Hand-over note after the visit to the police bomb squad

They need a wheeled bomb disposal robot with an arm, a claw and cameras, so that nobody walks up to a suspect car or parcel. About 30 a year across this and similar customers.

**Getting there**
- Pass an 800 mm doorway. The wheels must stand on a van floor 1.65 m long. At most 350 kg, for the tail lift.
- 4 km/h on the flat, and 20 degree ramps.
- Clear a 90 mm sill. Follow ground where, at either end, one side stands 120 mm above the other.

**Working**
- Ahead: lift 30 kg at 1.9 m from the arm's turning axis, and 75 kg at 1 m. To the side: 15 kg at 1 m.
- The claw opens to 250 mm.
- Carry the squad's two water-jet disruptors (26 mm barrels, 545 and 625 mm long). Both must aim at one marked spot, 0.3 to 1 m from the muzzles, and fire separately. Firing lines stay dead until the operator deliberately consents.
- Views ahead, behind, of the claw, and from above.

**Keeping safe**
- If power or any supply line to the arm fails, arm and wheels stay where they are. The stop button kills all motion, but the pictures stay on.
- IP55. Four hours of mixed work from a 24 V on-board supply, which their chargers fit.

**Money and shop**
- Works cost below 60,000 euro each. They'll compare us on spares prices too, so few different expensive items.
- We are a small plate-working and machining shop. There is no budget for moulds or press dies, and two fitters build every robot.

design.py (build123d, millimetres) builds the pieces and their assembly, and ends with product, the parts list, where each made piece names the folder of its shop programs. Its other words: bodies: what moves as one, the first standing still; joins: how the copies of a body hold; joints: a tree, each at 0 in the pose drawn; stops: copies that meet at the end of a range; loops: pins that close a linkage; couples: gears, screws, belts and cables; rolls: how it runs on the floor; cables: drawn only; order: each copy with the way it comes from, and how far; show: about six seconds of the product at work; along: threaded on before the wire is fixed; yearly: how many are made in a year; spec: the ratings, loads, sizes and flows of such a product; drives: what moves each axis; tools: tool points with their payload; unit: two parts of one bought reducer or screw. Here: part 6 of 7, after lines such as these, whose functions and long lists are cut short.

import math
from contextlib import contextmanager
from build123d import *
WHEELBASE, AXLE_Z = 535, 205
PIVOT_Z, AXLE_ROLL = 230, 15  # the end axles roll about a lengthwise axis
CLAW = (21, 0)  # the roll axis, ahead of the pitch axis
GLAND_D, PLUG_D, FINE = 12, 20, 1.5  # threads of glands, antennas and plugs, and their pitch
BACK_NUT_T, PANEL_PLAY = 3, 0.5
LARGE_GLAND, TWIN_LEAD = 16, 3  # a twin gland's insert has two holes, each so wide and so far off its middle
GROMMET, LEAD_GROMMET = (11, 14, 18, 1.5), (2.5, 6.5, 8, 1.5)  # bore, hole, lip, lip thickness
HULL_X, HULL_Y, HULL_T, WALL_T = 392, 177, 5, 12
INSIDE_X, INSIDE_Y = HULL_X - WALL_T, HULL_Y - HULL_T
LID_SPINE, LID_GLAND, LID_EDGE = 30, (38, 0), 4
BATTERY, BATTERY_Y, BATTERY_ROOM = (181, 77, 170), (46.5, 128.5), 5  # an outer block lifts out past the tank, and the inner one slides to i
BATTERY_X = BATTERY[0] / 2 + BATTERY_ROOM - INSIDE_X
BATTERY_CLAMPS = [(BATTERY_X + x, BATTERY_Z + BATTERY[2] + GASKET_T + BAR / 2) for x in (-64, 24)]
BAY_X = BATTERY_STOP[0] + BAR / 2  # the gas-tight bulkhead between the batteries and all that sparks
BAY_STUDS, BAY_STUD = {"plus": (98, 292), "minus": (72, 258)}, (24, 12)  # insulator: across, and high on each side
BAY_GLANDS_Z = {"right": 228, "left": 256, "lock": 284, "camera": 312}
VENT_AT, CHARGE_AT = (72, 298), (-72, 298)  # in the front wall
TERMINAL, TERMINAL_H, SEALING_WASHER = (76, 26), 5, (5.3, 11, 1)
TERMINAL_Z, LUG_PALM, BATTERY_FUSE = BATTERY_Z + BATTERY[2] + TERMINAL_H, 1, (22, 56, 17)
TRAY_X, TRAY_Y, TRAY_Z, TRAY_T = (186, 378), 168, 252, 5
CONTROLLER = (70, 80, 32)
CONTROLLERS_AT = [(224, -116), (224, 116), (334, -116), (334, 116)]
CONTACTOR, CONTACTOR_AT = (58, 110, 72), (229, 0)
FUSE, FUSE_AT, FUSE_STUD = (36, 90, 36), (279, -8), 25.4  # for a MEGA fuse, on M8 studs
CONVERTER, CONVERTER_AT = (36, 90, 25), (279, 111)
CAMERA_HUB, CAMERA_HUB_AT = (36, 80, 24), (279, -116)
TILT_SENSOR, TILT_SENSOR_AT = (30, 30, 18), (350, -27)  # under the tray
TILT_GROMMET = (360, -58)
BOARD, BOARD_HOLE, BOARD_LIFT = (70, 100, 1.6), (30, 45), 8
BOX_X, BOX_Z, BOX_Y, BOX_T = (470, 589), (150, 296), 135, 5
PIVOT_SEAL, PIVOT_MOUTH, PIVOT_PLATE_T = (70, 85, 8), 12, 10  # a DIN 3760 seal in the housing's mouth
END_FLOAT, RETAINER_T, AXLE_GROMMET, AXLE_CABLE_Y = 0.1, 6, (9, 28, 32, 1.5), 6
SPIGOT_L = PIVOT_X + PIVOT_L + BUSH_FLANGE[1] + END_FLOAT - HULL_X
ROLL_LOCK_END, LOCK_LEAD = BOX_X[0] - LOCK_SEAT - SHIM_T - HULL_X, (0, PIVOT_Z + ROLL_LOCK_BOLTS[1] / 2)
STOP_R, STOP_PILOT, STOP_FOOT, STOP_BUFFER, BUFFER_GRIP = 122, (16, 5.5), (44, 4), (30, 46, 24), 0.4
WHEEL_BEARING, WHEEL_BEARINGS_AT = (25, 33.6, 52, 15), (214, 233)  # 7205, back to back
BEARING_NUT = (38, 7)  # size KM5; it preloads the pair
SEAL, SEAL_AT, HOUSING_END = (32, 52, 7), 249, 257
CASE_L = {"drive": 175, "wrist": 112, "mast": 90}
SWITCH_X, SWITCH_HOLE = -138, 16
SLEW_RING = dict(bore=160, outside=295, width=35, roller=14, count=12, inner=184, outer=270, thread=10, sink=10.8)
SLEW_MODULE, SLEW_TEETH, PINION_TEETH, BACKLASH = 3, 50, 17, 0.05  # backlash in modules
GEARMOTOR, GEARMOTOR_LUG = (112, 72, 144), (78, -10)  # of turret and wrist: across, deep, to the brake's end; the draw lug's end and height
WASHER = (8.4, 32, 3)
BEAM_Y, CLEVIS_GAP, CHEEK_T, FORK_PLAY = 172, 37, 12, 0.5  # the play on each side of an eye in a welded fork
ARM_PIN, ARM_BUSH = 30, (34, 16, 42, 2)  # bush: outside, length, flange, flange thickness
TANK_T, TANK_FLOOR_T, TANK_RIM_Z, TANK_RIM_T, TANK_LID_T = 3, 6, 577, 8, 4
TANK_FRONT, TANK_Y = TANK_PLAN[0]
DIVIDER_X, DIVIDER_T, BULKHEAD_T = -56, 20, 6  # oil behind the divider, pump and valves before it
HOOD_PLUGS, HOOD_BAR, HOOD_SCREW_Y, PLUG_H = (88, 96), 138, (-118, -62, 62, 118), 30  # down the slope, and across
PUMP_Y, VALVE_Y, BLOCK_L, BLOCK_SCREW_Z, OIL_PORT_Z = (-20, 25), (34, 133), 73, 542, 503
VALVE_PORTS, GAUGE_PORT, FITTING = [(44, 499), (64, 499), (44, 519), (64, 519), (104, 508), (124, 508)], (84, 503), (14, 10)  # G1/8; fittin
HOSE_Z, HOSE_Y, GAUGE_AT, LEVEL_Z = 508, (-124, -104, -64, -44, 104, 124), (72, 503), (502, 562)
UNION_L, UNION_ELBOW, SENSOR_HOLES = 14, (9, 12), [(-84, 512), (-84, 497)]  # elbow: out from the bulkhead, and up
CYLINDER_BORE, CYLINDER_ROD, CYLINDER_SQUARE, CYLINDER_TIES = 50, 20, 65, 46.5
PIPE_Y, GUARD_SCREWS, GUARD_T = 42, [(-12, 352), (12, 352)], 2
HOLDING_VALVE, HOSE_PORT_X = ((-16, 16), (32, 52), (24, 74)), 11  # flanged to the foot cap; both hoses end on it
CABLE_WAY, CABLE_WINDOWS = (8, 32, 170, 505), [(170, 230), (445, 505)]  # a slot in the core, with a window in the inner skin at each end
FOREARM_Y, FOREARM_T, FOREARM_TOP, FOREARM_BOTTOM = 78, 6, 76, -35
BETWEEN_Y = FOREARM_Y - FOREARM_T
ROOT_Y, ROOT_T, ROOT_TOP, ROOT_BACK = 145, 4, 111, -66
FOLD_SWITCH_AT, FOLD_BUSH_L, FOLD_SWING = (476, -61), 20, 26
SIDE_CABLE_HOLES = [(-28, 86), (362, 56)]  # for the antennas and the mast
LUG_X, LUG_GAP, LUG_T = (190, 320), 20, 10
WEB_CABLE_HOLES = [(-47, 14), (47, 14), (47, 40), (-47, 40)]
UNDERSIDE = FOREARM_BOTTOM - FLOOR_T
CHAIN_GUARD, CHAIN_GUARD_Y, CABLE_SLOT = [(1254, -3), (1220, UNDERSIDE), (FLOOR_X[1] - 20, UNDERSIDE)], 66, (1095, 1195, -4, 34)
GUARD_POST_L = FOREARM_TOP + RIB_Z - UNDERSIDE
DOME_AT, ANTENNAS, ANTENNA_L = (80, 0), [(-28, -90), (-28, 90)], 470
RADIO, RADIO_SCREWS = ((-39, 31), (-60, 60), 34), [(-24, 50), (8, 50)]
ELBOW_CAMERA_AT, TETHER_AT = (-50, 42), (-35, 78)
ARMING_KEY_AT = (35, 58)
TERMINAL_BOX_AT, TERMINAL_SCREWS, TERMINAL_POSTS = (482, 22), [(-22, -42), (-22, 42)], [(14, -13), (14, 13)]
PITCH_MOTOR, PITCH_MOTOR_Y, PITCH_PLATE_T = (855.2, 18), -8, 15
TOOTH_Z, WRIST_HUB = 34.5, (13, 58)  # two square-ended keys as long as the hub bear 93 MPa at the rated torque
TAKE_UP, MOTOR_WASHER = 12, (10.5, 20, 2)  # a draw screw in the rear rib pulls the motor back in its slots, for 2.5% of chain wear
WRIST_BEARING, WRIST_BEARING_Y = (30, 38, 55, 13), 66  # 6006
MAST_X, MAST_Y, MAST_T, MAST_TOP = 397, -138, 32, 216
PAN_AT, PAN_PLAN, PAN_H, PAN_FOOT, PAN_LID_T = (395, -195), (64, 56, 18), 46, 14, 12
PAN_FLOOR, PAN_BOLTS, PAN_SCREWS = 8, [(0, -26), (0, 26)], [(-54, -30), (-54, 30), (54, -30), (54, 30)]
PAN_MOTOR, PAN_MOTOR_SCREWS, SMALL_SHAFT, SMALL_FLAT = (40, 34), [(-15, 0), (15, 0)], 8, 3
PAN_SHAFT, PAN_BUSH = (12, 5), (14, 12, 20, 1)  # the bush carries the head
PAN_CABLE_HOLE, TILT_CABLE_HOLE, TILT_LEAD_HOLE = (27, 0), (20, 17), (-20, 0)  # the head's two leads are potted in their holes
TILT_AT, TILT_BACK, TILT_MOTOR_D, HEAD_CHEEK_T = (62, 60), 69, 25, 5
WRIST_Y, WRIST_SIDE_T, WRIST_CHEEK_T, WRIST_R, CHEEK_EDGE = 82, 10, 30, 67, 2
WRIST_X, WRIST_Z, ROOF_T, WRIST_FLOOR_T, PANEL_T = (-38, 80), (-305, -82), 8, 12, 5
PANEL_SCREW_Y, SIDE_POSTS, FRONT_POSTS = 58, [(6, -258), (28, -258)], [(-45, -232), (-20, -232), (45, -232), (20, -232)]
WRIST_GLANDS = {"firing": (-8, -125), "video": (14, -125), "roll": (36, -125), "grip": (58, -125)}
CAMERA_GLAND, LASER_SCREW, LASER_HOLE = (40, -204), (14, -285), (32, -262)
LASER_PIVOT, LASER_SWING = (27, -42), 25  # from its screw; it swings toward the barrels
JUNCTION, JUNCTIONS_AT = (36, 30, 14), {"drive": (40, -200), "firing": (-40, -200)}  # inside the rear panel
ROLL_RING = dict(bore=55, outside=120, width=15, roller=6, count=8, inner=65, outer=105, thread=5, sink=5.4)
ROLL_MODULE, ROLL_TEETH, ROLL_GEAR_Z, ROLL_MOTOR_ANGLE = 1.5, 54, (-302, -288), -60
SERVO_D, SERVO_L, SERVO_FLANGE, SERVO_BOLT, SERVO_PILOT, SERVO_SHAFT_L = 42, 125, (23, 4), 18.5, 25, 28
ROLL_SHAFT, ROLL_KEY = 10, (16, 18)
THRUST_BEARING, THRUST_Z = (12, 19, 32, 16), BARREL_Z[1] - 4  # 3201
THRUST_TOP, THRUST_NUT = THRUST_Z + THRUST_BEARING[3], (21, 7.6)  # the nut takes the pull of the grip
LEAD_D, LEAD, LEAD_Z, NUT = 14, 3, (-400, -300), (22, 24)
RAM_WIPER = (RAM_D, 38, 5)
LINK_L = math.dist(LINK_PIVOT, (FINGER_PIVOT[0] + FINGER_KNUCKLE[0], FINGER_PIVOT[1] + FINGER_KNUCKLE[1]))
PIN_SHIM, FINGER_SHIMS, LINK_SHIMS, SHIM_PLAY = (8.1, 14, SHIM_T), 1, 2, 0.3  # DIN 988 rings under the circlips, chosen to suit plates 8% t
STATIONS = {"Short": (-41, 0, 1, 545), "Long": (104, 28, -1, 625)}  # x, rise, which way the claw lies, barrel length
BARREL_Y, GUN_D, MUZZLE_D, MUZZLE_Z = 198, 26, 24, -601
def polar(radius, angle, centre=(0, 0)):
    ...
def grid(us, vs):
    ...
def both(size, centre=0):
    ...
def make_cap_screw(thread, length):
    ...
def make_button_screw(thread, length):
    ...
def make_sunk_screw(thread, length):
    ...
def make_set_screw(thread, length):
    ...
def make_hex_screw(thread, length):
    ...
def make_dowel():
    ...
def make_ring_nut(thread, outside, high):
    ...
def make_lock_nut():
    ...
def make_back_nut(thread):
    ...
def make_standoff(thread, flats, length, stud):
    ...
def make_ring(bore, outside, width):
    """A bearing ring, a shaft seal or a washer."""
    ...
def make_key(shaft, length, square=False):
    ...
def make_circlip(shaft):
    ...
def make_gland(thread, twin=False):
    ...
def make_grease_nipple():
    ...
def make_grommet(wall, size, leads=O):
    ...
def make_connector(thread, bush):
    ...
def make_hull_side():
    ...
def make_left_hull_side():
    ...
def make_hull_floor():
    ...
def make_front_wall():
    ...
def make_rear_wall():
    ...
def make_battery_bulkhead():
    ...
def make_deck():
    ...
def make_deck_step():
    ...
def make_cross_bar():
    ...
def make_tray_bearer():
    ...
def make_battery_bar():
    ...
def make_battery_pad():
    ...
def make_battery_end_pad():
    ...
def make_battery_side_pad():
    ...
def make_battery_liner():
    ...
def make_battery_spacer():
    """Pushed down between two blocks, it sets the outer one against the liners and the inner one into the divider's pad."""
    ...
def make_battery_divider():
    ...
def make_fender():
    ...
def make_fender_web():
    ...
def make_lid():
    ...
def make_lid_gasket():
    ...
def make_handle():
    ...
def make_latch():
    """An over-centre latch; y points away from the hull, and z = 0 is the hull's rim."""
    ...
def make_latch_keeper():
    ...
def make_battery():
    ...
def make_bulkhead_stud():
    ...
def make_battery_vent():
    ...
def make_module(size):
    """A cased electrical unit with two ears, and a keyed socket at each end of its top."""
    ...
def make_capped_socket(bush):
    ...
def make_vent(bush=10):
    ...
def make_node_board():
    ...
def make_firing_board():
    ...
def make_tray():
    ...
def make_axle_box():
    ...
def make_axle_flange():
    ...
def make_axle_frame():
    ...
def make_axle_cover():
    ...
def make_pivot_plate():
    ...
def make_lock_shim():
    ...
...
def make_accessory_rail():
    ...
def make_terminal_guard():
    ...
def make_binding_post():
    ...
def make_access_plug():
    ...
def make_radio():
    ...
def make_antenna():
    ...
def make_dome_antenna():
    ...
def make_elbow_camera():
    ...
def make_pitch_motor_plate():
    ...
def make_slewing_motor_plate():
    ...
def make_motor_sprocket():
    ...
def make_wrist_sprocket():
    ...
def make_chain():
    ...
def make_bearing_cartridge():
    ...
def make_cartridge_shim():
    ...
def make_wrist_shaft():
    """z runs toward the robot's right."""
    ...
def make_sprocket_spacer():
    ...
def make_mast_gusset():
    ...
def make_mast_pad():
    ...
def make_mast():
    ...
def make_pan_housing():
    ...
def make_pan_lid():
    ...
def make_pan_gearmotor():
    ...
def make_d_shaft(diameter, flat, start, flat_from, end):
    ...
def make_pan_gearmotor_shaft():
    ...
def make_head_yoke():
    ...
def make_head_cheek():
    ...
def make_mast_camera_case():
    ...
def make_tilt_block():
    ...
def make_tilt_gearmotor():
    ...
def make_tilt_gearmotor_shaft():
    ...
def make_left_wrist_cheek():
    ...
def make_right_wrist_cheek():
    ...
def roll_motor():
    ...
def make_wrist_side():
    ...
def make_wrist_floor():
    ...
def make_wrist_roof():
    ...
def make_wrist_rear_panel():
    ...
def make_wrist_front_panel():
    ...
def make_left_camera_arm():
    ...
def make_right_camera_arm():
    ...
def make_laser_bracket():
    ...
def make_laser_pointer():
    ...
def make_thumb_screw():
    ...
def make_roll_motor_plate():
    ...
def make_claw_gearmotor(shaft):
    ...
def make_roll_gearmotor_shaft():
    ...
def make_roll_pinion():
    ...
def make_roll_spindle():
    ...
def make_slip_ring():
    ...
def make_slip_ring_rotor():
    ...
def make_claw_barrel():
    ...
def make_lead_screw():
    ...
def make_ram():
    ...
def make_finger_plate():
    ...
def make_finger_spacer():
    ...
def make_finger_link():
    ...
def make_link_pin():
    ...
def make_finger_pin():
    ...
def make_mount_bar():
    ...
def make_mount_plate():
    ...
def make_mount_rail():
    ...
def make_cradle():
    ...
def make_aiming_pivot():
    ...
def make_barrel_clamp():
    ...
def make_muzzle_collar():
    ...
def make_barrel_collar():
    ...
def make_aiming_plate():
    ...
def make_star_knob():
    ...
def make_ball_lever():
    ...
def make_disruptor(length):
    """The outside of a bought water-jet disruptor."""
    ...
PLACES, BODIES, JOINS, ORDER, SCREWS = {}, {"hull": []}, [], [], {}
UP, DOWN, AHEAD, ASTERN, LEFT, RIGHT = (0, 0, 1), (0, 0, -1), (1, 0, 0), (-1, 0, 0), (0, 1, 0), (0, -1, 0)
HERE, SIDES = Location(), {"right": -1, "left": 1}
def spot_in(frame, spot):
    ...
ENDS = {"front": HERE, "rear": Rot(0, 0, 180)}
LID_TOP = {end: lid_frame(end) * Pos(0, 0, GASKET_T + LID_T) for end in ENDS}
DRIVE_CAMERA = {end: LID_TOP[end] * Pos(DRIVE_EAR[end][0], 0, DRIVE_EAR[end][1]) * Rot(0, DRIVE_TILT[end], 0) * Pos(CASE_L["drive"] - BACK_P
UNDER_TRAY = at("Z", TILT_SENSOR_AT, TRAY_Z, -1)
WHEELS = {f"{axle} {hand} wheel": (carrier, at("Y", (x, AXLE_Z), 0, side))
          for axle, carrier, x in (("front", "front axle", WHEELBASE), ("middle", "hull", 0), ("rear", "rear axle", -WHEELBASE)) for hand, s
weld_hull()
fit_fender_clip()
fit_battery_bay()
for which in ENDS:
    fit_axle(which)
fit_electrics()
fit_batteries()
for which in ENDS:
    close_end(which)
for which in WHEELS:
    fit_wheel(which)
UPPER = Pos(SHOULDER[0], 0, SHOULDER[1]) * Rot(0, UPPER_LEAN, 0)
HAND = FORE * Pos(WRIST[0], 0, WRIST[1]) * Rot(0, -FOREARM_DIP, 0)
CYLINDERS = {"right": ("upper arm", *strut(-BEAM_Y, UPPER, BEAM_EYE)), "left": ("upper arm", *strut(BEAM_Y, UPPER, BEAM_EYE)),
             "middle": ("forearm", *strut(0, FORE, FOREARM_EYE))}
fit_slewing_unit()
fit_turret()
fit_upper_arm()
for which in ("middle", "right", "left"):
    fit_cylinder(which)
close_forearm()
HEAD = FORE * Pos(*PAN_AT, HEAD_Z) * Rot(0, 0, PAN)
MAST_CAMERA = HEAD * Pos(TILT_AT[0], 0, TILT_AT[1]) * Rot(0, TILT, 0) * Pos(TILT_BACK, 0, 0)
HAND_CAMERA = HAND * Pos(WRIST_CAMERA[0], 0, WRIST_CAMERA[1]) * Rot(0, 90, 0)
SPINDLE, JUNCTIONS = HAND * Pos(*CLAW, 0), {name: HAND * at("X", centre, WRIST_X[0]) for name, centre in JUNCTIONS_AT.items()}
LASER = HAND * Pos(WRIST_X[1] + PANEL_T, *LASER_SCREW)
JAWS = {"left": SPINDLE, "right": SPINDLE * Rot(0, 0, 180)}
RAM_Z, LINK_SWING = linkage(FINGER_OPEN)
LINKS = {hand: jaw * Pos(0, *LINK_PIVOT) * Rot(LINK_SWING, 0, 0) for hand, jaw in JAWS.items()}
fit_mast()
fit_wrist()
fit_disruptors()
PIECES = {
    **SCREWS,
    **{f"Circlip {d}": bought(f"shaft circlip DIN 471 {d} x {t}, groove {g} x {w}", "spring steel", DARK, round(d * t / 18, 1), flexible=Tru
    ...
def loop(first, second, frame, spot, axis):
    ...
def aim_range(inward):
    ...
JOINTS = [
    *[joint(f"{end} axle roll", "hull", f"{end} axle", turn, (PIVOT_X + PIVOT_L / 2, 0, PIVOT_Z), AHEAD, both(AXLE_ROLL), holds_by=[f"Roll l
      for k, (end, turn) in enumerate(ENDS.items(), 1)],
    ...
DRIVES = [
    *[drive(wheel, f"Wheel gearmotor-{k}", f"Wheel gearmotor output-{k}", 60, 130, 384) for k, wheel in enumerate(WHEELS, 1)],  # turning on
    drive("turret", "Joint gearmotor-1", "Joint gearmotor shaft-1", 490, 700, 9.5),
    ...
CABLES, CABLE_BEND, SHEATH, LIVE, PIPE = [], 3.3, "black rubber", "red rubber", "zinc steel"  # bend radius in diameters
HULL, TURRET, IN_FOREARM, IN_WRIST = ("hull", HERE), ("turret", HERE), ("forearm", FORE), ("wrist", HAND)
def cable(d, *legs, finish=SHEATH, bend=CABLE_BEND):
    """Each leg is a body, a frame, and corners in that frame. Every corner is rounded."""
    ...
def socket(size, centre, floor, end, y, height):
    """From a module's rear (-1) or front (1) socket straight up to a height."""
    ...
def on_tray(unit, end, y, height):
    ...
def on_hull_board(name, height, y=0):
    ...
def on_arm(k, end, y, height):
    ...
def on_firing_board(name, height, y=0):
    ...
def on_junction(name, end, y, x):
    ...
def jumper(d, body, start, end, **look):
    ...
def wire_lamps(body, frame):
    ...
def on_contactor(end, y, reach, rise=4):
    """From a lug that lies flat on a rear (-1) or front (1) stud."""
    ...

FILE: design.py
def wire_batteries():
    x, z, gap, (clamp_x, clamp_z) = BATTERY_X + TERMINAL[0], TERMINAL_Z + LUG_PALM, BAY_X - 7, BATTERY_CLAMPS[0]
    for side in (-1, 1):
        for name, start, turn in (("plus", BATTERY_Y[1] + TERMINAL[1], -1), ("minus", BATTERY_Y[0] - TERMINAL[1], 1)):
            y, height = BAY_STUDS[name]
            cable(7, (*HULL, (x + 5, side * (start + 4 * turn), z), (gap, side * (start + 17 * turn), z), (gap, side * y, z), (gap, side * y, height + 6.5)),
                  finish=LIVE if name == "plus" else SHEATH)
        for y in (BATTERY_Y[0] + TERMINAL[1], BATTERY_Y[1] - TERMINAL[1]):  # the link between two blocks is two flexible leads to their fuse
            cable(7, (*HULL, (x - 5, side * y, z + 3), (x - 18, side * y, clamp_z + 13), (clamp_x + BATTERY_FUSE[0] / 2, side * y, clamp_z + 13)), finish=LIVE)


def off_bulkhead(name, side):
    y, z = BAY_STUDS[name]
    return [(BAY_X + HULL_T + 8, side * (y + 6.5), z), (BAY_X + HULL_T + 8, side * 166, z)]


def wire_supply():
    for side in (-1, 1):  # the battery leads are clipped along the hull's sides, clear of the turret's loops
        lane, level = (62, 322) if side > 0 else (61, 312)
        crossing = [(174, 166, 280), (174, lane, 296)] if side > 0 else [(174, -166, 280), (174, lane, 272)]
        jumper(7, HULL, [*off_bulkhead("plus", side), *crossing, (220, lane, level), (279 - 11 * side, lane, 320)], on_tray("fuse", -side, FUSE_STUD, 320), finish=LIVE)
        jumper(7, HULL, [*off_bulkhead("minus", side), (-50, side * 166, 276), (164, side * 166, 272), (164, side * 60, 306), (168, side * 14 + 14, 327)],
               on_contactor(-1, 18 + 4 * side, -12))
    jumper(8, HULL, [*on_tray("fuse", 1, -FUSE_STUD, 321), (262, -64, 322), (207, -66, 333)], on_contactor(-1, -22, 0)[:1], finish=LIVE)
    for k, (_, y) in enumerate(CONTROLLERS_AT):
        far, side = k // 2, math.copysign(1, y)
        jumper(7, HULL, on_contactor(1, side * (32 - 10 * far), 0)[:1], on_tray(k, 1 - 2 * far, -side * (16 + 6 * far), 333))
    jumper(3, HULL, on_tray("fuse", -1, -FUSE_STUD, 306), on_tray("converter", -1, -20, 306), finish=LIVE)
    jumper(3, HULL, [*on_contactor(-1, 30, 0, 2)[:1], (230, 70, 331)], on_tray("converter", -1, 10, 322))
    jumper(3, HULL, on_tray("converter", 1, -24, 298), on_hull_board("supply", 298))
    jumper(4, HULL, [*on_tray("converter", -1, -10, 299), (279, 60, 299), (279, -60, 299)], on_tray("hub", 1, 22, 299))
    jumper(4, HULL, [(INSIDE_X, *CHARGE_AT), (INSIDE_X - 20, *CHARGE_AT), (300, -52, 308)], on_tray("fuse", -1, -FUSE_STUD - 3.5, 308))


def astern(lane, gland, y=0):
    """Under the turret's loops, and through a gland into the gap between the batteries."""
    z = BAY_GLANDS_Z[gland]
    return [(150, lane, 258), (-20, lane, 254), (BAY_X + 41, lane / 2, 254), (BAY_X + 41, y, z), (BAY_X - 8, y, z)]


def wire_hull():
    jumper(3, HULL, on_hull_board("outputs", 312, -7), on_contactor(1, 0, 20, 2))
    cable(LEAD_GROMMET[0], (*HULL, *on_hull_board("sensors", 290), (*TILT_GROMMET, 290), (*TILT_GROMMET, TRAY_Z - 30)),
          ("hull", UNDER_TRAY, *socket(TILT_SENSOR, (0, 0), 0, 1, 0, 30)[::-1]))
    jumper(3, HULL, on_hull_board("bus out", 304), on_tray(2, -1, 4, 304))
    for first, second in (((2, -1, -24), (0, 1, -24)), ((0, -1, 24), (1, -1, -24)), ((1, 1, 24), (3, -1, 24))):
        jumper(3, HULL, on_tray(*first, 302), on_tray(*second, 302))
    jumper(3, HULL, on_hull_board("outputs", LOCK_LEAD[1], 2), [(HULL_X, *LOCK_LEAD), (INSIDE_X - 7, *LOCK_LEAD)])
    cable(3, (*HULL, *on_hull_board("outputs", 290, 7), (310, 54, 290), (262, 62, 286), (184, 66, 284), *astern(66, "lock"), (BAY_X - 60, *LOCK_LEAD), (-HULL_X, *LOCK_LEAD)))
    for hand, side in SIDES.items():
        y, cap, mouth = 5 * side, WHEELBASE - 23, HULL_X + SPIGOT_L + RETAINER_T + 12
        hole, z = AXLE_CABLE_Y * side, BAY_GLANDS_Z[hand]
        cable(9, (*HULL, *on_tray(0, -1, 2 * y, 320), (128 + y, 2 * y - 116, 320), (128 + y, 2 * y - 116, 215 + y), (105 + 2 * y, 3.4 * y, AXLE_Z), (24, 3.4 * y, AXLE_Z)))
        cable(9, (*HULL, *on_tray(1, -1, 2 * y, 320), (132, 2 * y + 116, 320), (132, 2 * y + 106, 218), (320, hole, PIVOT_Z), (mouth, hole, PIVOT_Z)),
              ("front axle", HERE, (cap, 3.4 * y, AXLE_Z + 10)))
        cable(9, (*HULL, *on_tray(2, 1, y - 16, 320), (250, y - 153, 320), (120, y - 153, 310), (20, y - 90, 256), (-45, y - 50, 254), (BAY_X + 75, 0, z), (BAY_X - 50, 0, z),
                  (-320, 0, PIVOT_Z + hole), (-HULL_X, 0, PIVOT_Z + hole), (20 - mouth, hole, PIVOT_Z), (-mouth, hole, PIVOT_Z)), ("rear axle", HERE, (-cap, 3.4 * y, AXLE_Z + 10)))
    cable(8, (*HULL, *on_tray(3, 1, 20, 318), (240, 152, 318), (110, 146, 303), (67, 103, 303)))  # slewing motor
    switches = {"front": on_hull_board("stop", 322), "rear": [*on_tray("fuse", -1, 3.5 - FUSE_STUD, 312), (263, 61, 302)]}
    for end, camera in DRIVE_CAMERA.items():  # the lead of the switch and that of the camera each have a hole of their own in the twin glands
        x, back = LID_GLAND[0], -CASE_L["drive"]
        for y, start, inside in ((TWIN_LEAD, switches[end], [(SWITCH_X - 6.5, TWIN_LEAD, 0)]),
                                 (-TWIN_LEAD, on_tray("hub", -1, 22 if end == "front" else 16, 312), [(back + 12, -TWIN_LEAD, 0), (SWITCH_X, -12, -8), (-70, 0, 0), (-41.5, 0, 0)])):
            lane = math.copysign(60, y)
            if end == "front":
                below, rise, behind = [(266, 3 * y, 314), (266, y, 339)], [(x, y, -40)], 47
            else:
                below, rise, behind = [(184, lane, 292), *astern(lane, "camera", -y)], [(x, y, -60), (x, y, 32), (x - 20, y, 44)], 40
            cable(3, (*HULL, *start, *below), ("hull", LID_TOP[end], *rise), ("hull", camera, (back - behind, y, 0), *inside), bend=3.05)
        wire_lamps("hull", camera)


def through_turret(start, x, y):
    """A loop under the slewing gear takes the turret's twist; the cable rises through the tank's floor."""
    return [(*HULL, *start, (170, y / 2 - 74, 262 + x), (20, y - 95, 250 + x), (y - 120, y - 70, 248 + x), (y - 110, 60 - y, 248 + x), (x - 50, y, 296)),
            (*TURRET, (x - 40, y, 390), (x, y, 455))]


def up_the_arm(side, shift, hole):
    """From the plug on the hood, inside a beam and into the forearm, with a slack loop at the shoulder and one at the elbow."""
    (x, y), ((_, low), (high, _)) = HOOD_PLUGS, CABLE_WINDOWS
    way, beam, top = sum(CABLE_WAY[:2]) / 2 + shift, side * BEAM_Y, TANK_LID_T + PLUG_H
    return [("turret", hood_frame(), (x + shift, side * y, top), (x + shift, side * y, top + 52 + shift)),
            ("upper arm", UPPER, (68 + shift, side * 20, 124 + shift), (-shift, side * 20, 128 + shift), (way, side * 120, low - 76), (way, beam, low - 6), (way, beam, high + 6),
             (way, side * 120, high + 68), (way - 10, side * 20, high + 62)),
            (*IN_FOREARM, (15 + shift, side * 30, -65), (35 + shift, side * 47, -8), (140, *hole), (LUG_X[1] + 24, *hole))]

def wire_turret():
    (x, y), face, top = HOOD_PLUGS, DIVIDER_X + BLOCK_L, BLOCK_SCREW_Z + 10
    for d, side, shift, start, hole, end in (
            (10, -1, 0, on_tray(2, -1, -10, 328), WEB_CABLE_HOLES[0], [*on_arm(0, -1, -16, 36), (385, -16, 36)]),  # drive rail
            (7, 1, 3.5, on_tray("hub", -1, -10, 308), WEB_CABLE_HOLES[1], [*on_arm("hub", -1, 20, 20), (600, 47, 20)]),  # video rail and Ethernet
            (6, 1, -3.5, [*on_hull_board("bus in", 296), (270, -62, 296)], shifted([WEB_CABLE_HOLES[2]], (-2.4, 0))[0], on_firing_board("bus in", 48))):  # logic rail and CAN
        tail = spot_in(hood_frame(), (x + shift, side * 7, -10))
        cable(d, *through_turret(start, *tail[:2]), (*TURRET, tail, (tail[0], side * (y - PLUG_D / 2), tail[2])))
        cable(d, *up_the_arm(side, shift, hole), (*IN_FOREARM, *end[::-1]))
    cable(9, *through_turret([*on_tray(3, 1, -16, 320), (300, -66, 314)], 49, -7), (*TURRET, (49, -7, 526), (49, -72, 526), (face, -72, 526)))  # pump
    cable(6, *through_turret([*on_tray(3, -1, 0, 312), (280, -58, 306)], 47, 7), (*TURRET, (47, 7, 532), (47, sum(VALVE_Y) / 2, 532), (face, sum(VALVE_Y) / 2, 532)))  # valve driver
    across, fitting = DIVIDER_X + 12, face + FITTING[1]
    cable(6, (*TURRET, (across, 0, top), (across, 0, top + 24), (across, 45, top + 24), (across, 45, top)), finish=PIPE)  # pump to manifold
    cable(4, (*TURRET, (fitting, *GAUGE_PORT), (42, *GAUGE_PORT), (68, *GAUGE_AT), (TANK_FRONT - 18, *GAUGE_AT)), finish=PIPE)
    for k, (y, port) in enumerate(zip(HOSE_Y, VALVE_PORTS)):
        name, lane, elbow = ("right", "middle", "left")[k // 2], 58 + 7.5 * (k % 2), TANK_FRONT + UNION_ELBOW[0]
        across, inlet, valve = (PIPE_Y if name == "right" else -PIPE_Y), HOSE_PORT_X * (-1) ** k, HOLDING_VALVE[2][1]
        crossing = [(lane, *port), (lane, y + 50, port[1]), (lane, y, HOSE_Z)] if y < 0 else []
        cable(6, (*TURRET, (fitting, *port), *crossing, (TANK_FRONT - UNION_L, y, HOSE_Z)), finish=PIPE)
        cable(6, (*TURRET, (elbow, y, HOSE_Z + UNION_ELBOW[1]), (elbow, y, 570)),
              (f"{name} barrel", CYLINDERS[name][1], *[(x, 1.3 * across, valve + 60 + inlet) for x in (-80, inlet)], (inlet, across, valve + 10), (inlet, across, valve)), bend=5)
    for k, (name, hole) in enumerate(zip(("right", "middle"), SENSOR_HOLES)):  # stroke and pressure sensors
        across = 22 - 44 * k
        cable(2, (*TURRET, (face, 58 + 5 * k, 530), (54, 58 + 5 * k, 530 - 3 * k), (54, -30, 530 - 3 * k), (54, *hole), (TANK_FRONT + 22, *hole)),
              (f"{name} barrel", CYLINDERS[name][1], (-58, across, 42), (-CYLINDER_SQUARE / 2, across, 42)))


def wire_forearm():
    (_, front), (_, wide), high = RADIO
    under, (hole_x, hole_z), webs = ROOT_TOP - high, SIDE_CABLE_HOLES[0], (LUG_X[1] + 24, LUG_X[0] - 24)
    jumper(4, IN_FOREARM, on_firing_board("bus out", 52), on_arm(0, -1, -5, 52))
    jumper(3, IN_FOREARM, [(*FOLD_SWITCH_AT, z) for z in (UNDERSIDE + FOLD_BUSH_L, 12)], on_arm(0, -1, -26, 12))
    for k, y in ((0, 20), (1, -5)):
        jumper(6, IN_FOREARM, on_arm(k, -1, y, 20), on_arm(k + 1, -1, y, 20))
    y, z = WEB_CABLE_HOLES[3]
    for d, start, shift in ((4, on_arm(2, -1, -22, z), 3), (6, on_arm("hub", -1, -22, z), -2)):  # CAN, and the video rail with Ethernet
        cable(d, (*IN_FOREARM, *start, (580, y + shift, z), (webs[1], y + shift, z), (0, y + shift, 48), (0, y + shift, under)))
    y, z = WEB_CABLE_HOLES[2]
    for start, shift in (([*on_arm(0, -1, 10, 58), (400, y, 58)], 1.6), (on_firing_board("key", 42), -1.6)):  # to the arming key, and back
        key = ARMING_KEY_AT[0], ARMING_KEY_AT[1] + shift
        cable(3, (*IN_FOREARM, *start, *[(x, y + 2.4, z + shift) for x in webs], (0, *key), (ROOT_BACK + 28, *key)), finish=LIVE)
    key_y, key_z = ARMING_KEY_AT
    cable(3, (*IN_FOREARM, (ROOT_BACK + 28, key_y - 4, key_z), (-18, key_y - 4, key_z), (-18, key_y - 4, under)), finish=LIVE)  # on to the radio's consent contact, and back
    cable(3, (*IN_FOREARM, (*DOME_AT, ROOT_TOP), (DOME_AT[0], 0, 88), (58, 16, 88), (front, 16, 88)))
    cable(3, (*IN_FOREARM, (ROOT_BACK + 7, *ELBOW_CAMERA_AT), (-20, *ELBOW_CAMERA_AT), (-20, ELBOW_CAMERA_AT[0], under)))
    cable(3, (*IN_FOREARM, (ROOT_BACK + 7, *TETHER_AT), (RADIO[0][0], *TETHER_AT)))
    for (hand, side), (_, y) in zip(SIDES.items(), ANTENNAS):
        cable(3, (*IN_FOREARM, (hole_x, side * wide, hole_z), (hole_x, y, hole_z), (hole_x, y, ROOT_TOP - 4)))
        fork = 466, side * 60, 31  # one round two-core cable through the gland, whose cores part here
        cable(4, (*IN_FOREARM, *on_firing_board(hand, 42), fork), finish=LIVE)
        for x, z in shifted(TERMINAL_POSTS, TERMINAL_BOX_AT):
            cable(2, (*IN_FOREARM, fork, (x, side * 62, z), (x, side * FOREARM_Y, z)), finish=LIVE)
    cable(8, (*IN_FOREARM, *on_arm(2, 1, 0, 28), (740, 24, 28), (PITCH_MOTOR[0] - GEARMOTOR[0] / 2, 24, 28)))


def wire_mast():
    (x, z), (up_x, up_y) = SIDE_CABLE_HOLES[1], shifted([PAN_CABLE_HOLE], PAN_AT)[0]
    for shift, start in ((-2, on_arm(0, 1, -20, z - 2)), (2, [*on_arm("hub", -1, -12, z + 2), (570, -36, z + 2)])):  # pan and tilt, and the camera
        cable(4, (*IN_FOREARM, *start, (x, -40, z + shift), (x, -94, z + shift), (398, -84, 90 + 1.5 * shift), (412 - shift, -87, 135), (up_x - shift, up_y, 155),
                  (up_x - shift, up_y, MAST_TOP - PLUG_H)))
    cable(4, (*IN_FOREARM, (up_x, up_y, MAST_TOP + PAN_FLOOR), (PAN_AT[0] + PAN_MOTOR[0] / 2 + 1, up_y, MAST_TOP + 30)))
    cable(3, ("head", HEAD, (0, 1.6, -23), (0, 1.6, 62), (-4, TILT_CABLE_HOLE[0], 98)), ("camera", MAST_CAMERA, (-112, *TILT_CABLE_HOLE), (-38, *TILT_CABLE_HOLE), (-22, 12, 10.5)))
    cable(3, ("head", HEAD, (0, -1.6, -23), (0, -1.6, 54), (-10, TILT_LEAD_HOLE[0], 84)),
          ("camera", MAST_CAMERA, (-112, *TILT_LEAD_HOLE), (-TILT_BACK - TILT_MOTOR_D / 2, *TILT_LEAD_HOLE)))
    wire_lamps("camera", MAST_CAMERA)


def wire_wrist():
    (back, front), wall = WRIST_X, BETWEEN_Y - 4
    sources = {"firing": [*on_firing_board("wrist", 50), (690, 60, 50)], "video": [*on_arm("hub", -1, 8, 14), (690, 62, 16)],
               "roll": [*on_arm(1, 1, 20, 26), (665, 62, 26)], "grip": [*on_arm(1, 1, 10, 30), (640, 62, 30)]}
    for k, (name, (y, z)) in enumerate(WRIST_GLANDS.items()):  # a loose coil in the forearm pays out as the wrist pitches up
        lane, rise, fall, level = CABLE_SLOT[2] + 8 + 7 * k, CABLE_SLOT[0] + 7, 1011 + 7 * k, -12.8 - 6 * k
        coil = [(rise, lane, 66), (1005, lane, 66), (1005, lane + 24, -30), (rise, lane + 28, -30), (rise, lane + 28, 66)]
        start = on_junction("firing", -1, 0, -3) if name == "firing" else on_junction("drive", -1, 7 * k - 14, -3)
        cable(6, start, (*IN_WRIST, (-3, y, z), (back - 56, y, z)),
              (*IN_FOREARM, (rise + 34, lane, -64), (rise, lane, -16), *coil, (fall, wall, 66), (fall, wall, level), (733 - 14 * k, wall, level), *sources[name][::-1]))
    cable(4, on_junction("drive", 1, 7, CLAW[0]), (*IN_WRIST, (CLAW[0], 47, -120), (CLAW[0], 11, -120)))
    cable(2, ("claw", SPINDLE, (17, 0, -163), (24.5, 0, -163), (24.5, 0, -182), (SERVO_D / 2 + 0.5, 0, -190)))  # a flat lead, taped to the grip motor
    x, y = polar(SERVO_D / 2, 60, roll_motor())
    cable(4, on_junction("drive", 1, -7, x + 6), (*IN_WRIST, (x, y, -211)))
    length = CASE_L["wrist"]
    cable(6, on_junction("drive", 1, 0, 20), (*IN_WRIST, (60, *CAMERA_GLAND), (140, *CAMERA_GLAND), (165, 150, -215), (180, 165, -100), (205, 60, -38)),
          ("wrist", HAND_CAMERA, (-length - 62, 0, 0), (-41.5, 0, 0)), bend=5)
    wire_lamps("wrist", HAND_CAMERA)
    cable(LEAD_GROMMET[0], on_junction("drive", 1, -4, -8), (*IN_WRIST, (66, *LASER_HOLE), (front + 22, *LASER_HOLE)),
          ("laser", LASER, (LASER_PIVOT[0], 0, -5), (LASER_PIVOT[0], 0, LASER_PIVOT[1] + 16)))


def wire_wrist_posts():
    front, stations = WRIST_X[1], list(STATIONS.items())
    for k, (x, z) in enumerate(SIDE_POSTS):
        cable(2, on_junction("firing", 1, 2.5 * k - 9, -14), (*IN_WRIST, (x, -64, z), (x, 8 - WRIST_Y, z)), finish=LIVE)
        cable(2, on_junction("firing", 1, 2.5 * k - 4, -14), (*IN_WRIST, (-14, 45, z + 8 + 3 * k), (x, 62, z), (x, WRIST_Y - 8, z)), finish=LIVE)
    for k, (y, z) in enumerate(FRONT_POSTS):  # each disruptor has a pair of its own
        size, (x, rise, _, long) = stations[k // 2]
        shift, breech = 2.5 * k, MUZZLE_Z + rise + long - 48
        cable(2, on_junction("firing", 1, 1 + shift, -12), (*IN_WRIST, (-12, 34, z - 4 + shift), (54, 34, z - 4 + shift), (front - 10, y, z), (front - 3, y, z)), finish=LIVE)
        cable(2.5, (*IN_WRIST, (front + PANEL_T + 10, y, z), (132, y, z), (134 + shift, y + 25, z - 60), (140 + shift, 128, z - 20), (140 + shift, 128, shift - 104)),
              (f"{size.lower()} disruptor", HAND, (x + 50, 132, breech + shift), (x + 50, BARREL_Y, breech + shift), (x + 22, BARREL_Y, breech + shift)),
              finish=LIVE if k % 2 else SHEATH, bend=7)


for wire in (wire_batteries, wire_supply, wire_hull, wire_turret, wire_forearm, wire_mast, wire_wrist, wire_wrist_posts):
    wire()


def copies(name, piece):
    return [place * piece for place in PLACES[name]]


if __name__ == "__main__":
    assembly = Compound(children=[
        *copies("Hull floor", make_hull_floor()),  # Hull floor
        *copies("Battery divider", make_battery_divider()),  # Battery divider
        *copies("Battery bulkhead", make_battery_bulkhead()),  # Battery bulkhead
        *copies("Cross bar", make_cross_bar()),  # Cross bar
        *copies("Hull side", make_hull_side()),  # Hull side
        *copies("Left hull side", make_left_hull_side()),  # Left hull side
        *copies("Drive neck", make_drive_neck()),  # Drive neck
        *copies("Tray bearer", make_tray_bearer()),  # Tray bearer
        *copies("Front wall", make_front_wall()),  # Front wall
        *copies("Deck step", make_deck_step()),  # Deck step
        *copies("Rear wall", make_rear_wall()),  # Rear wall
        *copies("Deck", make_deck()),  # Deck
        *copies("Fender web", make_fender_web()),  # Fender web
        *copies("Fender", make_fender()),  # Fender
        *copies("Spigot", make_spigot()),  # Spigot
        *copies("Roll stop", make_roll_stop()),  # Roll stop
        *copies("Axle box", make_axle_box()),  # Axle box
        *copies("Pivot plate", make_pivot_plate()),  # Pivot plate
        *copies("Pivot housing", make_pivot_housing()),  # Pivot housing
        *copies("Stop lug", make_stop_lug()),  # Stop lug
        *copies("Stop buffer", make_ring(STOP_BUFFER[0] - BUFFER_GRIP, *STOP_BUFFER[1:])),  # Stop buffer
        *copies("Roll lock", make_roll_lock()),  # Roll lock
        *copies("Roll lock ring", make_roll_lock_ring()),  # Roll lock ring
        *copies("Lock shim", make_lock_shim()),  # Lock shim
        *copies("Axle frame", make_axle_frame()),  # Axle frame
        *copies("Axle flange", make_axle_flange()),  # Axle flange
        *copies("Pivot bush", make_pivot_bush()),  # Pivot bush
        *copies("Pivot seal", make_ring(*PIVOT_SEAL)),  # Pivot seal
        *copies("Pivot retainer", make_pivot_retainer()),  # Pivot retainer
        *copies("Grease nipple", make_grease_nipple()),  # Grease nipple
        *copies("Axle grommet", make_grommet(RETAINER_T, AXLE_GROMMET, grid([0], both(AXLE_CABLE_Y)))),  # Axle grommet
        *copies("Tray", make_tray()),  # Tray
        *copies("Drive controller", make_module(CONTROLLER)),  # Drive controller
        *copies("Contactor", make_module(CONTACTOR)),  # Contactor
        *copies("Main fuse", make_module(FUSE)),  # Main fuse
        *copies("Converter", make_module(CONVERTER)),  # Converter
        *copies("Camera hub", make_module(CAMERA_HUB)),  # Camera hub
        *copies("Tilt sensor", make_module(TILT_SENSOR)),  # Tilt sensor
        *copies("Board standoff", make_standoff(3, 5.5, BOARD_LIFT, 5)),  # Board standoff
        *copies("Node board", make_node_board()),  # Node board
        *copies("Vent", make_vent()),  # Vent
        *copies("Breather drain", make_vent(BOX_T)),  # Breather drain
        *copies("Charging socket", make_capped_socket(WALL_T)),  # Charging socket
        *copies("Battery", make_battery()),  # Battery
        *copies("Battery bar", make_battery_bar()),  # Battery bar
        *copies("Battery pad", make_battery_pad()),  # Battery pad
        *copies("Bulkhead stud", make_bulkhead_stud()),  # Bulkhead stud
        *copies("Battery vent", make_battery_vent()),  # Battery vent
        *copies("Battery spacer", make_battery_spacer()),  # Battery spacer
        *copies("Battery liner", make_battery_liner()),  # Battery liner
        *copies("Battery side pad", make_battery_side_pad()),  # Battery side pad
        *copies("Battery end pad", make_battery_end_pad()),  # Battery end pad
        *copies("Battery fuse", make_module(BATTERY_FUSE)),  # Battery fuse
        *copies("Sealing washer", make_ring(*SEALING_WASHER)),  # Sealing washer
        *copies("Axle cover", make_axle_cover()),  # Axle cover
        *copies("Lid", make_lid()),  # Lid
        *copies("Lid gasket", make_lid_gasket()),  # Lid gasket
        *copies("Handle", make_handle()),  # Handle
        *copies("Gland", make_gland(GLAND_D)),  # Gland
        *copies("Large gland", make_gland(LARGE_GLAND)),  # Large gland
        *copies("Twin gland", make_gland(LARGE_GLAND, twin=True)),  # Twin gland
        *copies("Front camera bracket", make_front_camera_bracket()),  # Front camera bracket
        *copies("Drive camera case", make_drive_camera_case()),  # Drive camera case
        *copies("Stop button", make_stop_button()),  # Stop button
        *copies("Switch nut", make_switch_nut()),  # Switch nut
        *copies("Camera bezel", make_camera_bezel()),  # Camera bezel
        *copies("Camera window", make_camera_window()),  # Camera window
        *copies("Camera module", make_camera_module()),  # Camera module
        *copies("Lamp", make_lamp()),  # Lamp
        *copies("Camera back", make_camera_back()),  # Camera back
        *copies("Latch keeper", make_latch_keeper()),  # Latch keeper
        *copies("Latch", make_latch()),  # Latch
        *copies("Rear camera bracket", make_rear_camera_bracket()),  # Rear camera bracket
        *copies("Key switch", make_key_switch()),  # Key switch
        *copies("Drive housing", make_drive_housing()),  # Drive housing
        *copies("Wheel bearing outer ring", make_ring(WHEEL_BEARING[1] + 0.1, *WHEEL_BEARING[2:])),  # Wheel bearing outer ring
        *copies("Wheel bearing inner ring", make_ring(*WHEEL_BEARING[:2], WHEEL_BEARING[3])),  # Wheel bearing inner ring
        *copies("Stub axle", make_stub_axle()),  # Stub axle
        *copies("Bearing nut", make_ring_nut(WHEEL_BEARING[0], *BEARING_NUT)),  # Bearing nut
        *copies("Shaft seal", make_ring(*SEAL)),  # Shaft seal
        *copies("Wheel gearmotor", make_wheel_gearmotor()),  # Wheel gearmotor
        *copies("Wheel gearmotor output", make_wheel_gearmotor_output()),  # Wheel gearmotor output
        *copies("Hub", make_hub()),  # Hub
        *copies("Hub cap", make_hub_cap()),  # Hub cap
        *copies("Outer rim", make_outer_rim()),  # Outer rim
        *copies("Inner rim", make_inner_rim()),  # Inner rim
        *copies("Tyre valve", make_tyre_valve()),  # Tyre valve
        *copies("Tyre", make_tyre()),  # Tyre
        *copies("Slewing base", make_slewing_base()),  # Slewing base
        *copies("Slewing outer ring", make_roller_outer_ring(SLEW_RING)),  # Slewing outer ring
        *copies("Slewing inner ring", make_roller_inner_ring(SLEW_RING)),  # Slewing inner ring
        *copies("Slewing gear", make_slewing_gear()),  # Slewing gear
        *copies("Motor post", make_motor_post()),  # Motor post
        *copies("Slewing motor plate", make_slewing_motor_plate()),  # Slewing motor plate
        *copies("Joint gearmotor", make_joint_gearmotor()),  # Joint gearmotor
        *copies("Joint gearmotor shaft", make_joint_gearmotor_shaft()),  # Joint gearmotor shaft
        *copies("Slewing pinion", make_slewing_pinion()),  # Slewing pinion
        *copies("Shaft washer", make_ring(*WASHER)),  # Shaft washer
        *copies("Turret spacer", make_turret_spacer()),  # Turret spacer
        *copies("Turret plate", make_turret_plate()),  # Turret plate
        *copies("Turret skirt", make_turret_skirt()),  # Turret skirt
        *copies("Turret cheek", make_turret_cheek()),  # Turret cheek
        *copies("Turret lug", make_turret_lug()),  # Turret lug
        *copies("Tank floor", make_tank_floor()),  # Tank floor
        *copies("Tank wall", make_tank_wall()),  # Tank wall
        *copies("Tank divider", make_tank_divider()),  # Tank divider
        *copies("Hose bulkhead", make_hose_bulkhead()),  # Hose bulkhead
        *copies("Tank rim", make_tank_rim()),  # Tank rim
        *copies("Cable collar", make_cable_collar()),  # Cable collar
        *copies("Hood bar", make_hood_bar()),  # Hood bar
        *copies("Suction strainer", make_oil_filter()),  # Suction strainer
        *copies("Return filter", make_oil_filter()),  # Return filter
        *copies("Hose union", make_hose_union()),  # Hose union
        *copies("Pump unit", make_pump_unit()),  # Pump unit
        *copies("Port seal", make_port_seal()),  # Port seal
        *copies("Valve manifold", make_valve_manifold()),  # Valve manifold
        *copies("Grommet 6", make_grommet(FOREARM_T, GROMMET)),  # Grommet 6
        *copies("Lead grommet", make_grommet(BULKHEAD_T, LEAD_GROMMET)),  # Lead grommet
        *copies("Pressure gauge", make_pressure_gauge()),  # Pressure gauge
        *copies("Level gauge", make_level_gauge()),  # Level gauge
        *copies("Gauge bolt", make_gauge_bolt()),  # Gauge bolt
        *copies("Lock nut", make_lock_nut()),  # Lock nut
        *copies("Tank gasket", make_tank_gasket()),  # Tank gasket
        *copies("Tank lid", make_tank_lid()),  # Tank lid
        *copies("Filler breather", make_filler_breather()),  # Filler breather
        *copies("Back nut M20", make_back_nut(PLUG_D)),  # Back nut M20
        *copies("Arm plug", make_connector(PLUG_D, 20)),  # Arm plug
        *copies("Beam core", make_beam_core()),  # Beam core
        *copies("Beam skin", make_beam_skin()),  # Beam skin
        *copies("Inner beam skin", make_inner_beam_skin()),  # Inner beam skin
        *copies("Arm bush", make_bush(ARM_PIN, ARM_BUSH)),  # Arm bush
        *copies("Stud plate", make_stud_plate()),  # Stud plate
        *copies("Accessory stud", make_accessory_stud()),  # Accessory stud
        *copies("Shoulder pin", make_shoulder_pin()),  # Shoulder pin
        *copies("Beam tie", make_beam_tie()),  # Beam tie
        *copies("Cylinder barrel", make_cylinder_barrel()),  # Cylinder barrel
        *copies("Cylinder rod", make_cylinder_rod()),  # Cylinder rod
        *copies("Cylinder guard", make_cylinder_guard()),  # Cylinder guard
        *copies("Foot pin", make_foot_pin()),  # Foot pin
        *copies("Circlip 16", make_circlip(16)),  # Circlip 16
        *copies("Forearm floor", make_forearm_floor()),  # Forearm floor
        *copies("Rod lug", make_rod_lug()),  # Rod lug
        *copies("Pin keeper", make_pin_keeper()),  # Pin keeper
        *copies("Root web", make_root_web()),  # Root web
        *copies("Forearm side", make_forearm_side()),  # Forearm side
        *copies("Rib", make_rib()),  # Rib
        *copies("Right root side", make_right_root_side()),  # Right root side
        *copies("Left root side", make_left_root_side()),  # Left root side
        *copies("Elbow boss", make_elbow_boss()),  # Elbow boss
        *copies("Elbow shroud", make_elbow_shroud()),  # Elbow shroud
        *copies("Root top", make_root_top()),  # Root top
        *copies("Mast gusset", make_mast_gusset()),  # Mast gusset
        *copies("Mast pad", make_mast_pad()),  # Mast pad
        *copies("Pitch motor plate", make_pitch_motor_plate()),  # Pitch motor plate
        *copies("Motor sprocket", make_motor_sprocket()),  # Motor sprocket
        *copies("Motor washer", make_ring(*MOTOR_WASHER)),  # Motor washer
        *copies("Motor rib", make_motor_rib()),  # Motor rib
        *copies("Bearing cartridge", make_bearing_cartridge()),  # Bearing cartridge
        *copies("Cartridge shim", make_cartridge_shim()),  # Cartridge shim
        *copies("Wrist bearing outer ring", make_ring(WRIST_BEARING[1] + 0.1, *WRIST_BEARING[2:])),  # Wrist bearing outer ring
        *copies("Wrist bearing inner ring", make_ring(*WRIST_BEARING[:2], WRIST_BEARING[3])),  # Wrist bearing inner ring
        *copies("Sprocket spacer", make_sprocket_spacer()),  # Sprocket spacer
        *copies("Wrist sprocket", make_wrist_sprocket()),  # Wrist sprocket

        *copies("Wrist shaft", make_wrist_shaft()),  # Wrist shaft
        *copies("Key 8x45", make_key(WRIST_BEARING[0], WRIST_HUB[1] - WRIST_HUB[0], square=True)),  # Key 8x45
        *copies("Chain", make_chain()),  # Chain
        *copies("Guard post", make_standoff(4, 7, GUARD_POST_L, 6)),  # Guard post
        *copies("Chain guard", make_chain_guard()),  # Chain guard
        *copies("Fairlead", make_fairlead()),  # Fairlead
        *copies("Fold switch", make_fold_switch()),  # Fold switch
        *copies("Fold switch lever", make_fold_switch_lever()),  # Fold switch lever
        *copies("Firing board", make_firing_board()),  # Firing board
        *copies("Firing case", make_firing_case()),  # Firing case
        *copies("Arm controller", make_module(CONTROLLER)),  # Arm controller
        *copies("Terminal guard", make_terminal_guard()),  # Terminal guard
        *copies("Black post", make_binding_post()),  # Black post
        *copies("Red post", make_binding_post()),  # Red post
        *copies("Access plug", make_access_plug()),  # Access plug
        *copies("Elbow shaft", make_elbow_shaft()),  # Elbow shaft
        *copies("Elbow cap", make_elbow_cap()),  # Elbow cap
        *copies("Rod pin", make_rod_pin()),  # Rod pin
        *copies("Forearm pin", make_forearm_pin()),  # Forearm pin
        *copies("Radio cover", make_radio_cover()),  # Radio cover
        *copies("Elbow camera", make_elbow_camera()),  # Elbow camera
        *copies("Back nut M12", make_back_nut(GLAND_D)),  # Back nut M12
        *copies("Tether socket", make_capped_socket(ROOT_T + BACK_NUT_T)),  # Tether socket
        *copies("Arming key", make_key_switch()),  # Arming key
        *copies("Antenna", make_antenna()),  # Antenna
        *copies("Radio", make_radio()),  # Radio
        *copies("Hatch", make_hatch()),  # Hatch
        *copies("Dome antenna", make_dome_antenna()),  # Dome antenna
        *copies("Forearm cover", make_forearm_cover()),  # Forearm cover
        *copies("Accessory rail", make_accessory_rail()),  # Accessory rail
        *copies("Mast", make_mast()),  # Mast
        *copies("Pan housing", make_pan_housing()),  # Pan housing
        *copies("Mast plug", make_connector(GLAND_D, PAN_FLOOR)),  # Mast plug
        *copies("Pan lid", make_pan_lid()),  # Pan lid
        *copies("Pan bush", make_bush(PAN_SHAFT[0], PAN_BUSH)),  # Pan bush
        *copies("Pan gearmotor", make_pan_gearmotor()),  # Pan gearmotor
        *copies("Pan gearmotor shaft", make_pan_gearmotor_shaft()),  # Pan gearmotor shaft
        *copies("Head yoke", make_head_yoke()),  # Head yoke
        *copies("Mast camera case", make_mast_camera_case()),  # Mast camera case
        *copies("Visor", make_visor()),  # Visor
        *copies("Tilt block", make_tilt_block()),  # Tilt block
        *copies("Tilt gearmotor", make_tilt_gearmotor()),  # Tilt gearmotor
        *copies("Tilt gearmotor shaft", make_tilt_gearmotor_shaft()),  # Tilt gearmotor shaft
        *copies("Head cheek", make_head_cheek()),  # Head cheek
        *copies("Wrist floor", make_wrist_floor()),  # Wrist floor
        *copies("Roll outer ring", make_roller_outer_ring(ROLL_RING)),  # Roll outer ring
        *copies("Roll inner ring", make_roller_inner_ring(ROLL_RING)),  # Roll inner ring
        *copies("Roll spindle", make_roll_spindle()),  # Roll spindle
        *copies("Lead screw", make_lead_screw()),  # Lead screw
        *copies("Thrust bearing outer ring", make_ring(THRUST_BEARING[1] + 0.1, *THRUST_BEARING[2:])),  # Thrust bearing outer ring
        *copies("Thrust bearing inner ring", make_ring(*THRUST_BEARING[:2], THRUST_BEARING[3])),  # Thrust bearing inner ring
        *copies("Thrust nut", make_ring_nut(THRUST_BEARING[0], *THRUST_NUT)),  # Thrust nut
        *copies("Grip gearmotor", make_claw_gearmotor(SMALL_SHAFT)),  # Grip gearmotor
        *copies("Grip gearmotor shaft", make_d_shaft(SMALL_SHAFT, SMALL_FLAT, -15.9, 8, SERVO_SHAFT_L)),  # Grip gearmotor shaft
        *copies("Roll motor plate", make_roll_motor_plate()),  # Roll motor plate
        *copies("Dowel", make_dowel()),  # Dowel
        *copies("Roll gearmotor", make_claw_gearmotor(ROLL_SHAFT)),  # Roll gearmotor
        *copies("Roll gearmotor shaft", make_roll_gearmotor_shaft()),  # Roll gearmotor shaft
        *copies("Key 3x16", make_key(ROLL_SHAFT, ROLL_KEY[0])),  # Key 3x16
        *copies("Roll pinion", make_roll_pinion()),  # Roll pinion
        *copies("Wrist side", make_wrist_side()),  # Wrist side
        *copies("Wrist roof", make_wrist_roof()),  # Wrist roof
        *copies("Slip ring", make_slip_ring()),  # Slip ring
        *copies("Slip ring rotor", make_slip_ring_rotor()),  # Slip ring rotor
        *copies("Wrist rear panel", make_wrist_rear_panel()),  # Wrist rear panel
        *copies("Wrist junction", make_module(JUNCTION)),  # Wrist junction
        *copies("Wrist front panel", make_wrist_front_panel()),  # Wrist front panel
        *copies("Grommet 5", make_grommet(PANEL_T, LEAD_GROMMET)),  # Grommet 5
        *copies("Claw barrel", make_claw_barrel()),  # Claw barrel
        *copies("Ram", make_ram()),  # Ram
        *copies("Ram wiper", make_ring(*RAM_WIPER)),  # Ram wiper
        *copies("Lead screw nut", make_ring(LEAD_D + 0.1, *NUT)),  # Lead screw nut
        *copies("Finger plate", make_finger_plate()),  # Finger plate
        *copies("Finger spacer", make_finger_spacer()),  # Finger spacer
        *copies("Finger pin", make_finger_pin()),  # Finger pin
        *copies("Circlip 8", make_circlip(8)),  # Circlip 8
        *copies("Pin shim", make_ring(*PIN_SHIM)),  # Pin shim
        *copies("Finger link", make_finger_link()),  # Finger link
        *copies("Link pin", make_link_pin()),  # Link pin
        *copies("Right wrist cheek", make_right_wrist_cheek()),  # Right wrist cheek
        *copies("Thumb screw", make_thumb_screw()),  # Thumb screw
        *copies("Left wrist cheek", make_left_wrist_cheek()),  # Left wrist cheek
        *copies("Laser pointer", make_laser_pointer()),  # Laser pointer
        *copies("Laser bracket", make_laser_bracket()),  # Laser bracket
        *copies("Right camera arm", make_right_camera_arm()),  # Right camera arm
        *copies("Left camera arm", make_left_camera_arm()),  # Left camera arm
        *copies("Wrist camera case", make_wrist_camera_case()),  # Wrist camera case
        *copies("Mount plate", make_mount_plate()),  # Mount plate
        *copies("Mount bar", make_mount_bar()),  # Mount bar
        *copies("Barrel collar", make_barrel_collar()),  # Barrel collar
        *copies("Mount rail", make_mount_rail()),  # Mount rail
        *copies("Cradle", make_cradle()),  # Cradle
        *copies("Barrel clamp", make_barrel_clamp()),  # Barrel clamp
        *copies("Aiming plate", make_aiming_plate()),  # Aiming plate
        *copies("Aiming pivot", make_aiming_pivot()),  # Aiming pivot
        *copies("Ball lever", make_ball_lever()),  # Ball lever
        *copies("Short disruptor", make_disruptor(STATIONS["Short"][3])),  # Short disruptor
        *copies("Star knob", make_star_knob()),  # Star knob
        *copies("Muzzle collar", make_muzzle_collar()),  # Muzzle collar
        *copies("Long disruptor", make_disruptor(STATIONS["Long"][3])),  # Long disruptor
        *copies("Button screw M3x6", make_button_screw(3, 6)),  # Button screw M3x6
        *copies("Button screw M3x8", make_button_screw(3, 8)),  # Button screw M3x8
        *copies("Button screw M4x5", make_button_screw(4, 5)),  # Button screw M4x5
        *copies("Button screw M4x8", make_button_screw(4, 8)),  # Button screw M4x8
        *copies("Button screw M4x10", make_button_screw(4, 10)),  # Button screw M4x10
        *copies("Button screw M4x12", make_button_screw(4, 12)),  # Button screw M4x12
        *copies("Button screw M4x16", make_button_screw(4, 16)),  # Button screw M4x16
        *copies("Button screw M4x25", make_button_screw(4, 25)),  # Button screw M4x25
        *copies("Button screw M5x8", make_button_screw(5, 8)),  # Button screw M5x8
        *copies("Button screw M5x10", make_button_screw(5, 10)),  # Button screw M5x10
        *copies("Button screw M5x12", make_button_screw(5, 12)),  # Button screw M5x12
        *copies("Button screw M5x16", make_button_screw(5, 16)),  # Button screw M5x16
        *copies("Button screw M5x20", make_button_screw(5, 20)),  # Button screw M5x20
        *copies("Button screw M5x25", make_button_screw(5, 25)),  # Button screw M5x25
        *copies("Button screw M5x35", make_button_screw(5, 35)),  # Button screw M5x35
        *copies("Button screw M5x40", make_button_screw(5, 40)),  # Button screw M5x40
        *copies("Button screw M5x45", make_button_screw(5, 45)),  # Button screw M5x45
        *copies("Button screw M6x12", make_button_screw(6, 12)),  # Button screw M6x12
        *copies("Button screw M6x16", make_button_screw(6, 16)),  # Button screw M6x16
        *copies("Button screw M8x16", make_button_screw(8, 16)),  # Button screw M8x16
        *copies("Button screw M8x25", make_button_screw(8, 25)),  # Button screw M8x25
        *copies("Button screw M8x45", make_button_screw(8, 45)),  # Button screw M8x45
        *copies("Button screw M10x25", make_button_screw(10, 25)),  # Button screw M10x25
        *copies("Cap screw M4x10", make_cap_screw(4, 10)),  # Cap screw M4x10
        *copies("Cap screw M4x12", make_cap_screw(4, 12)),  # Cap screw M4x12
        *copies("Cap screw M5x10", make_cap_screw(5, 10)),  # Cap screw M5x10
        *copies("Cap screw M5x16", make_cap_screw(5, 16)),  # Cap screw M5x16
        *copies("Cap screw M5x20", make_cap_screw(5, 20)),  # Cap screw M5x20
        *copies("Cap screw M5x40", make_cap_screw(5, 40)),  # Cap screw M5x40
        *copies("Cap screw M5x50", make_cap_screw(5, 50)),  # Cap screw M5x50
        *copies("Cap screw M6x16", make_cap_screw(6, 16)),  # Cap screw M6x16
        *copies("Cap screw M6x20", make_cap_screw(6, 20)),  # Cap screw M6x20
        *copies("Cap screw M6x25", make_cap_screw(6, 25)),  # Cap screw M6x25
        *copies("Cap screw M6x30", make_cap_screw(6, 30)),  # Cap screw M6x30
        *copies("Cap screw M6x55", make_cap_screw(6, 55)),  # Cap screw M6x55
        *copies("Cap screw M6x80", make_cap_screw(6, 80)),  # Cap screw M6x80
        *copies("Cap screw M8x20", make_cap_screw(8, 20)),  # Cap screw M8x20
        *copies("Cap screw M8x45", make_cap_screw(8, 45)),  # Cap screw M8x45
        *copies("Cap screw M10x30", make_cap_screw(10, 30)),  # Cap screw M10x30
        *copies("Cap screw M10x40", make_cap_screw(10, 40)),  # Cap screw M10x40
        *copies("Cap screw M10x80", make_cap_screw(10, 80)),  # Cap screw M10x80
        *copies("Cap screw M12x30", make_cap_screw(12, 30)),  # Cap screw M12x30
        *copies("Hex screw M10x25", make_hex_screw(10, 25)),  # Hex screw M10x25
        *copies("Set screw M4x4", make_set_screw(4, 4)),  # Set screw M4x4
        *copies("Set screw M4x10", make_set_screw(4, 10)),  # Set screw M4x10
        *copies("Set screw M4x16", make_set_screw(4, 16)),  # Set screw M4x16
        *copies("Set screw M5x12", make_set_screw(5, 12)),  # Set screw M5x12
        *copies("Set screw M6x10", make_set_screw(6, 10)),  # Set screw M6x10
        *copies("Set screw M8x12", make_set_screw(8, 12)),  # Set screw M8x12
        *copies("Sunk screw M4x12", make_sunk_screw(4, 12)),  # Sunk screw M4x12
        *copies("Sunk screw M4x20", make_sunk_screw(4, 20)),  # Sunk screw M4x20
        *copies("Sunk screw M6x20", make_sunk_screw(6, 20)),  # Sunk screw M6x20
        *copies("Sunk screw M6x40", make_sunk_screw(6, 40)),  # Sunk screw M6x40
        *copies("Sunk screw M8x20", make_sunk_screw(8, 20)),  # Sunk screw M8x20
        *copies("Sunk screw M10x25", make_sunk_screw(10, 25)),  # Sunk screw M10x25
        *copies("Sunk screw M10x30", make_sunk_screw(10, 30)),  # Sunk screw M10x30
        *copies("Sunk screw M10x35", make_sunk_screw(10, 35)),  # Sunk screw M10x35
    ])

product = {
    "name": "Six-wheeled bomb disposal robot",
    "yearly": 30,
    "pieces": {name: piece if "bought" in piece else {"folder": name.lower().replace(" ", "_"), **piece} for name, piece in PIECES.items()},
    "bodies": BODIES,
    "joins": JOINS,
    "joints": JOINTS,
    "drives": DRIVES,
    "stops": [{"joint": f"{end} axle roll", "at": angle, "between": [f"Stop lug-{2 * k + n}", f"Stop buffer-{2 * k + n}"]}
              for k, end in enumerate(ENDS) for n, angle in enumerate(both(AXLE_ROLL), 1)]
             + [{"joint": f"{size.lower()} aim", "at": angle, "between": [f"Ball lever-{k}", f"Mount rail-{k}"]}
                for k, (size, (_, _, inward, _)) in enumerate(STATIONS.items(), 1) for angle in aim_range(inward)],
    "loops": [*[loop(f"{name} rod", link, foot, (0, 0, long), LEFT) for name, (link, foot, long) in CYLINDERS.items()],
              *[loop(f"{hand} link", f"{hand} finger", LINKS[hand], (0, 0, -LINK_L), AHEAD) for hand in JAWS]],
    "couples": [
        {"follows": "slewing pinion", "drive": "turret", "ratio": -SLEW_TEETH / PINION_TEETH, "between": ["Slewing pinion-1", "Slewing gear-1"]},
        {"follows": "pitch sprocket", "drive": "pitch", "between": ["Motor sprocket-1", "Wrist sprocket-1"], "belt": "Chain-1"},
        {"follows": "roll pinion", "drive": "claw roll", "ratio": -ROLL_TEETH / PINION_TEETH, "between": ["Roll pinion-1", "Roll spindle-1"]},
        {"follows": "grip screw", "drive": "grip", "ratio": 360 / LEAD, "between": ["Lead screw-1", "Lead screw nut-1"], "unit": True},
    ],
    "rolls": {"along": [1, 0, 0], "wheels": [[wheel, f"Tyre-{k}"] for k, wheel in enumerate(WHEELS, 1)]},
    # Both roll locks are shut while the arm works. On the move only one is open at a time, so that the hull always stands on two axles.
    # Load chart, on the level: over the front 30 kg at the full 2.1 m and 75 kg at 1.2 m; over the side 15 kg at 1.2 m, 30 kg at 0.95 m and 75 kg at 0.75 m.
    # The controller holds reach and slewing within it by the cylinders' sensors and the tilt sensor, and creeps at 0.1 m/s near its edge.
    "tools": [{"on": "Claw barrel-1", "at": spot_in(SPINDLE, (0, 0, RAM_Z - 118)), "payload_kg": 30}],
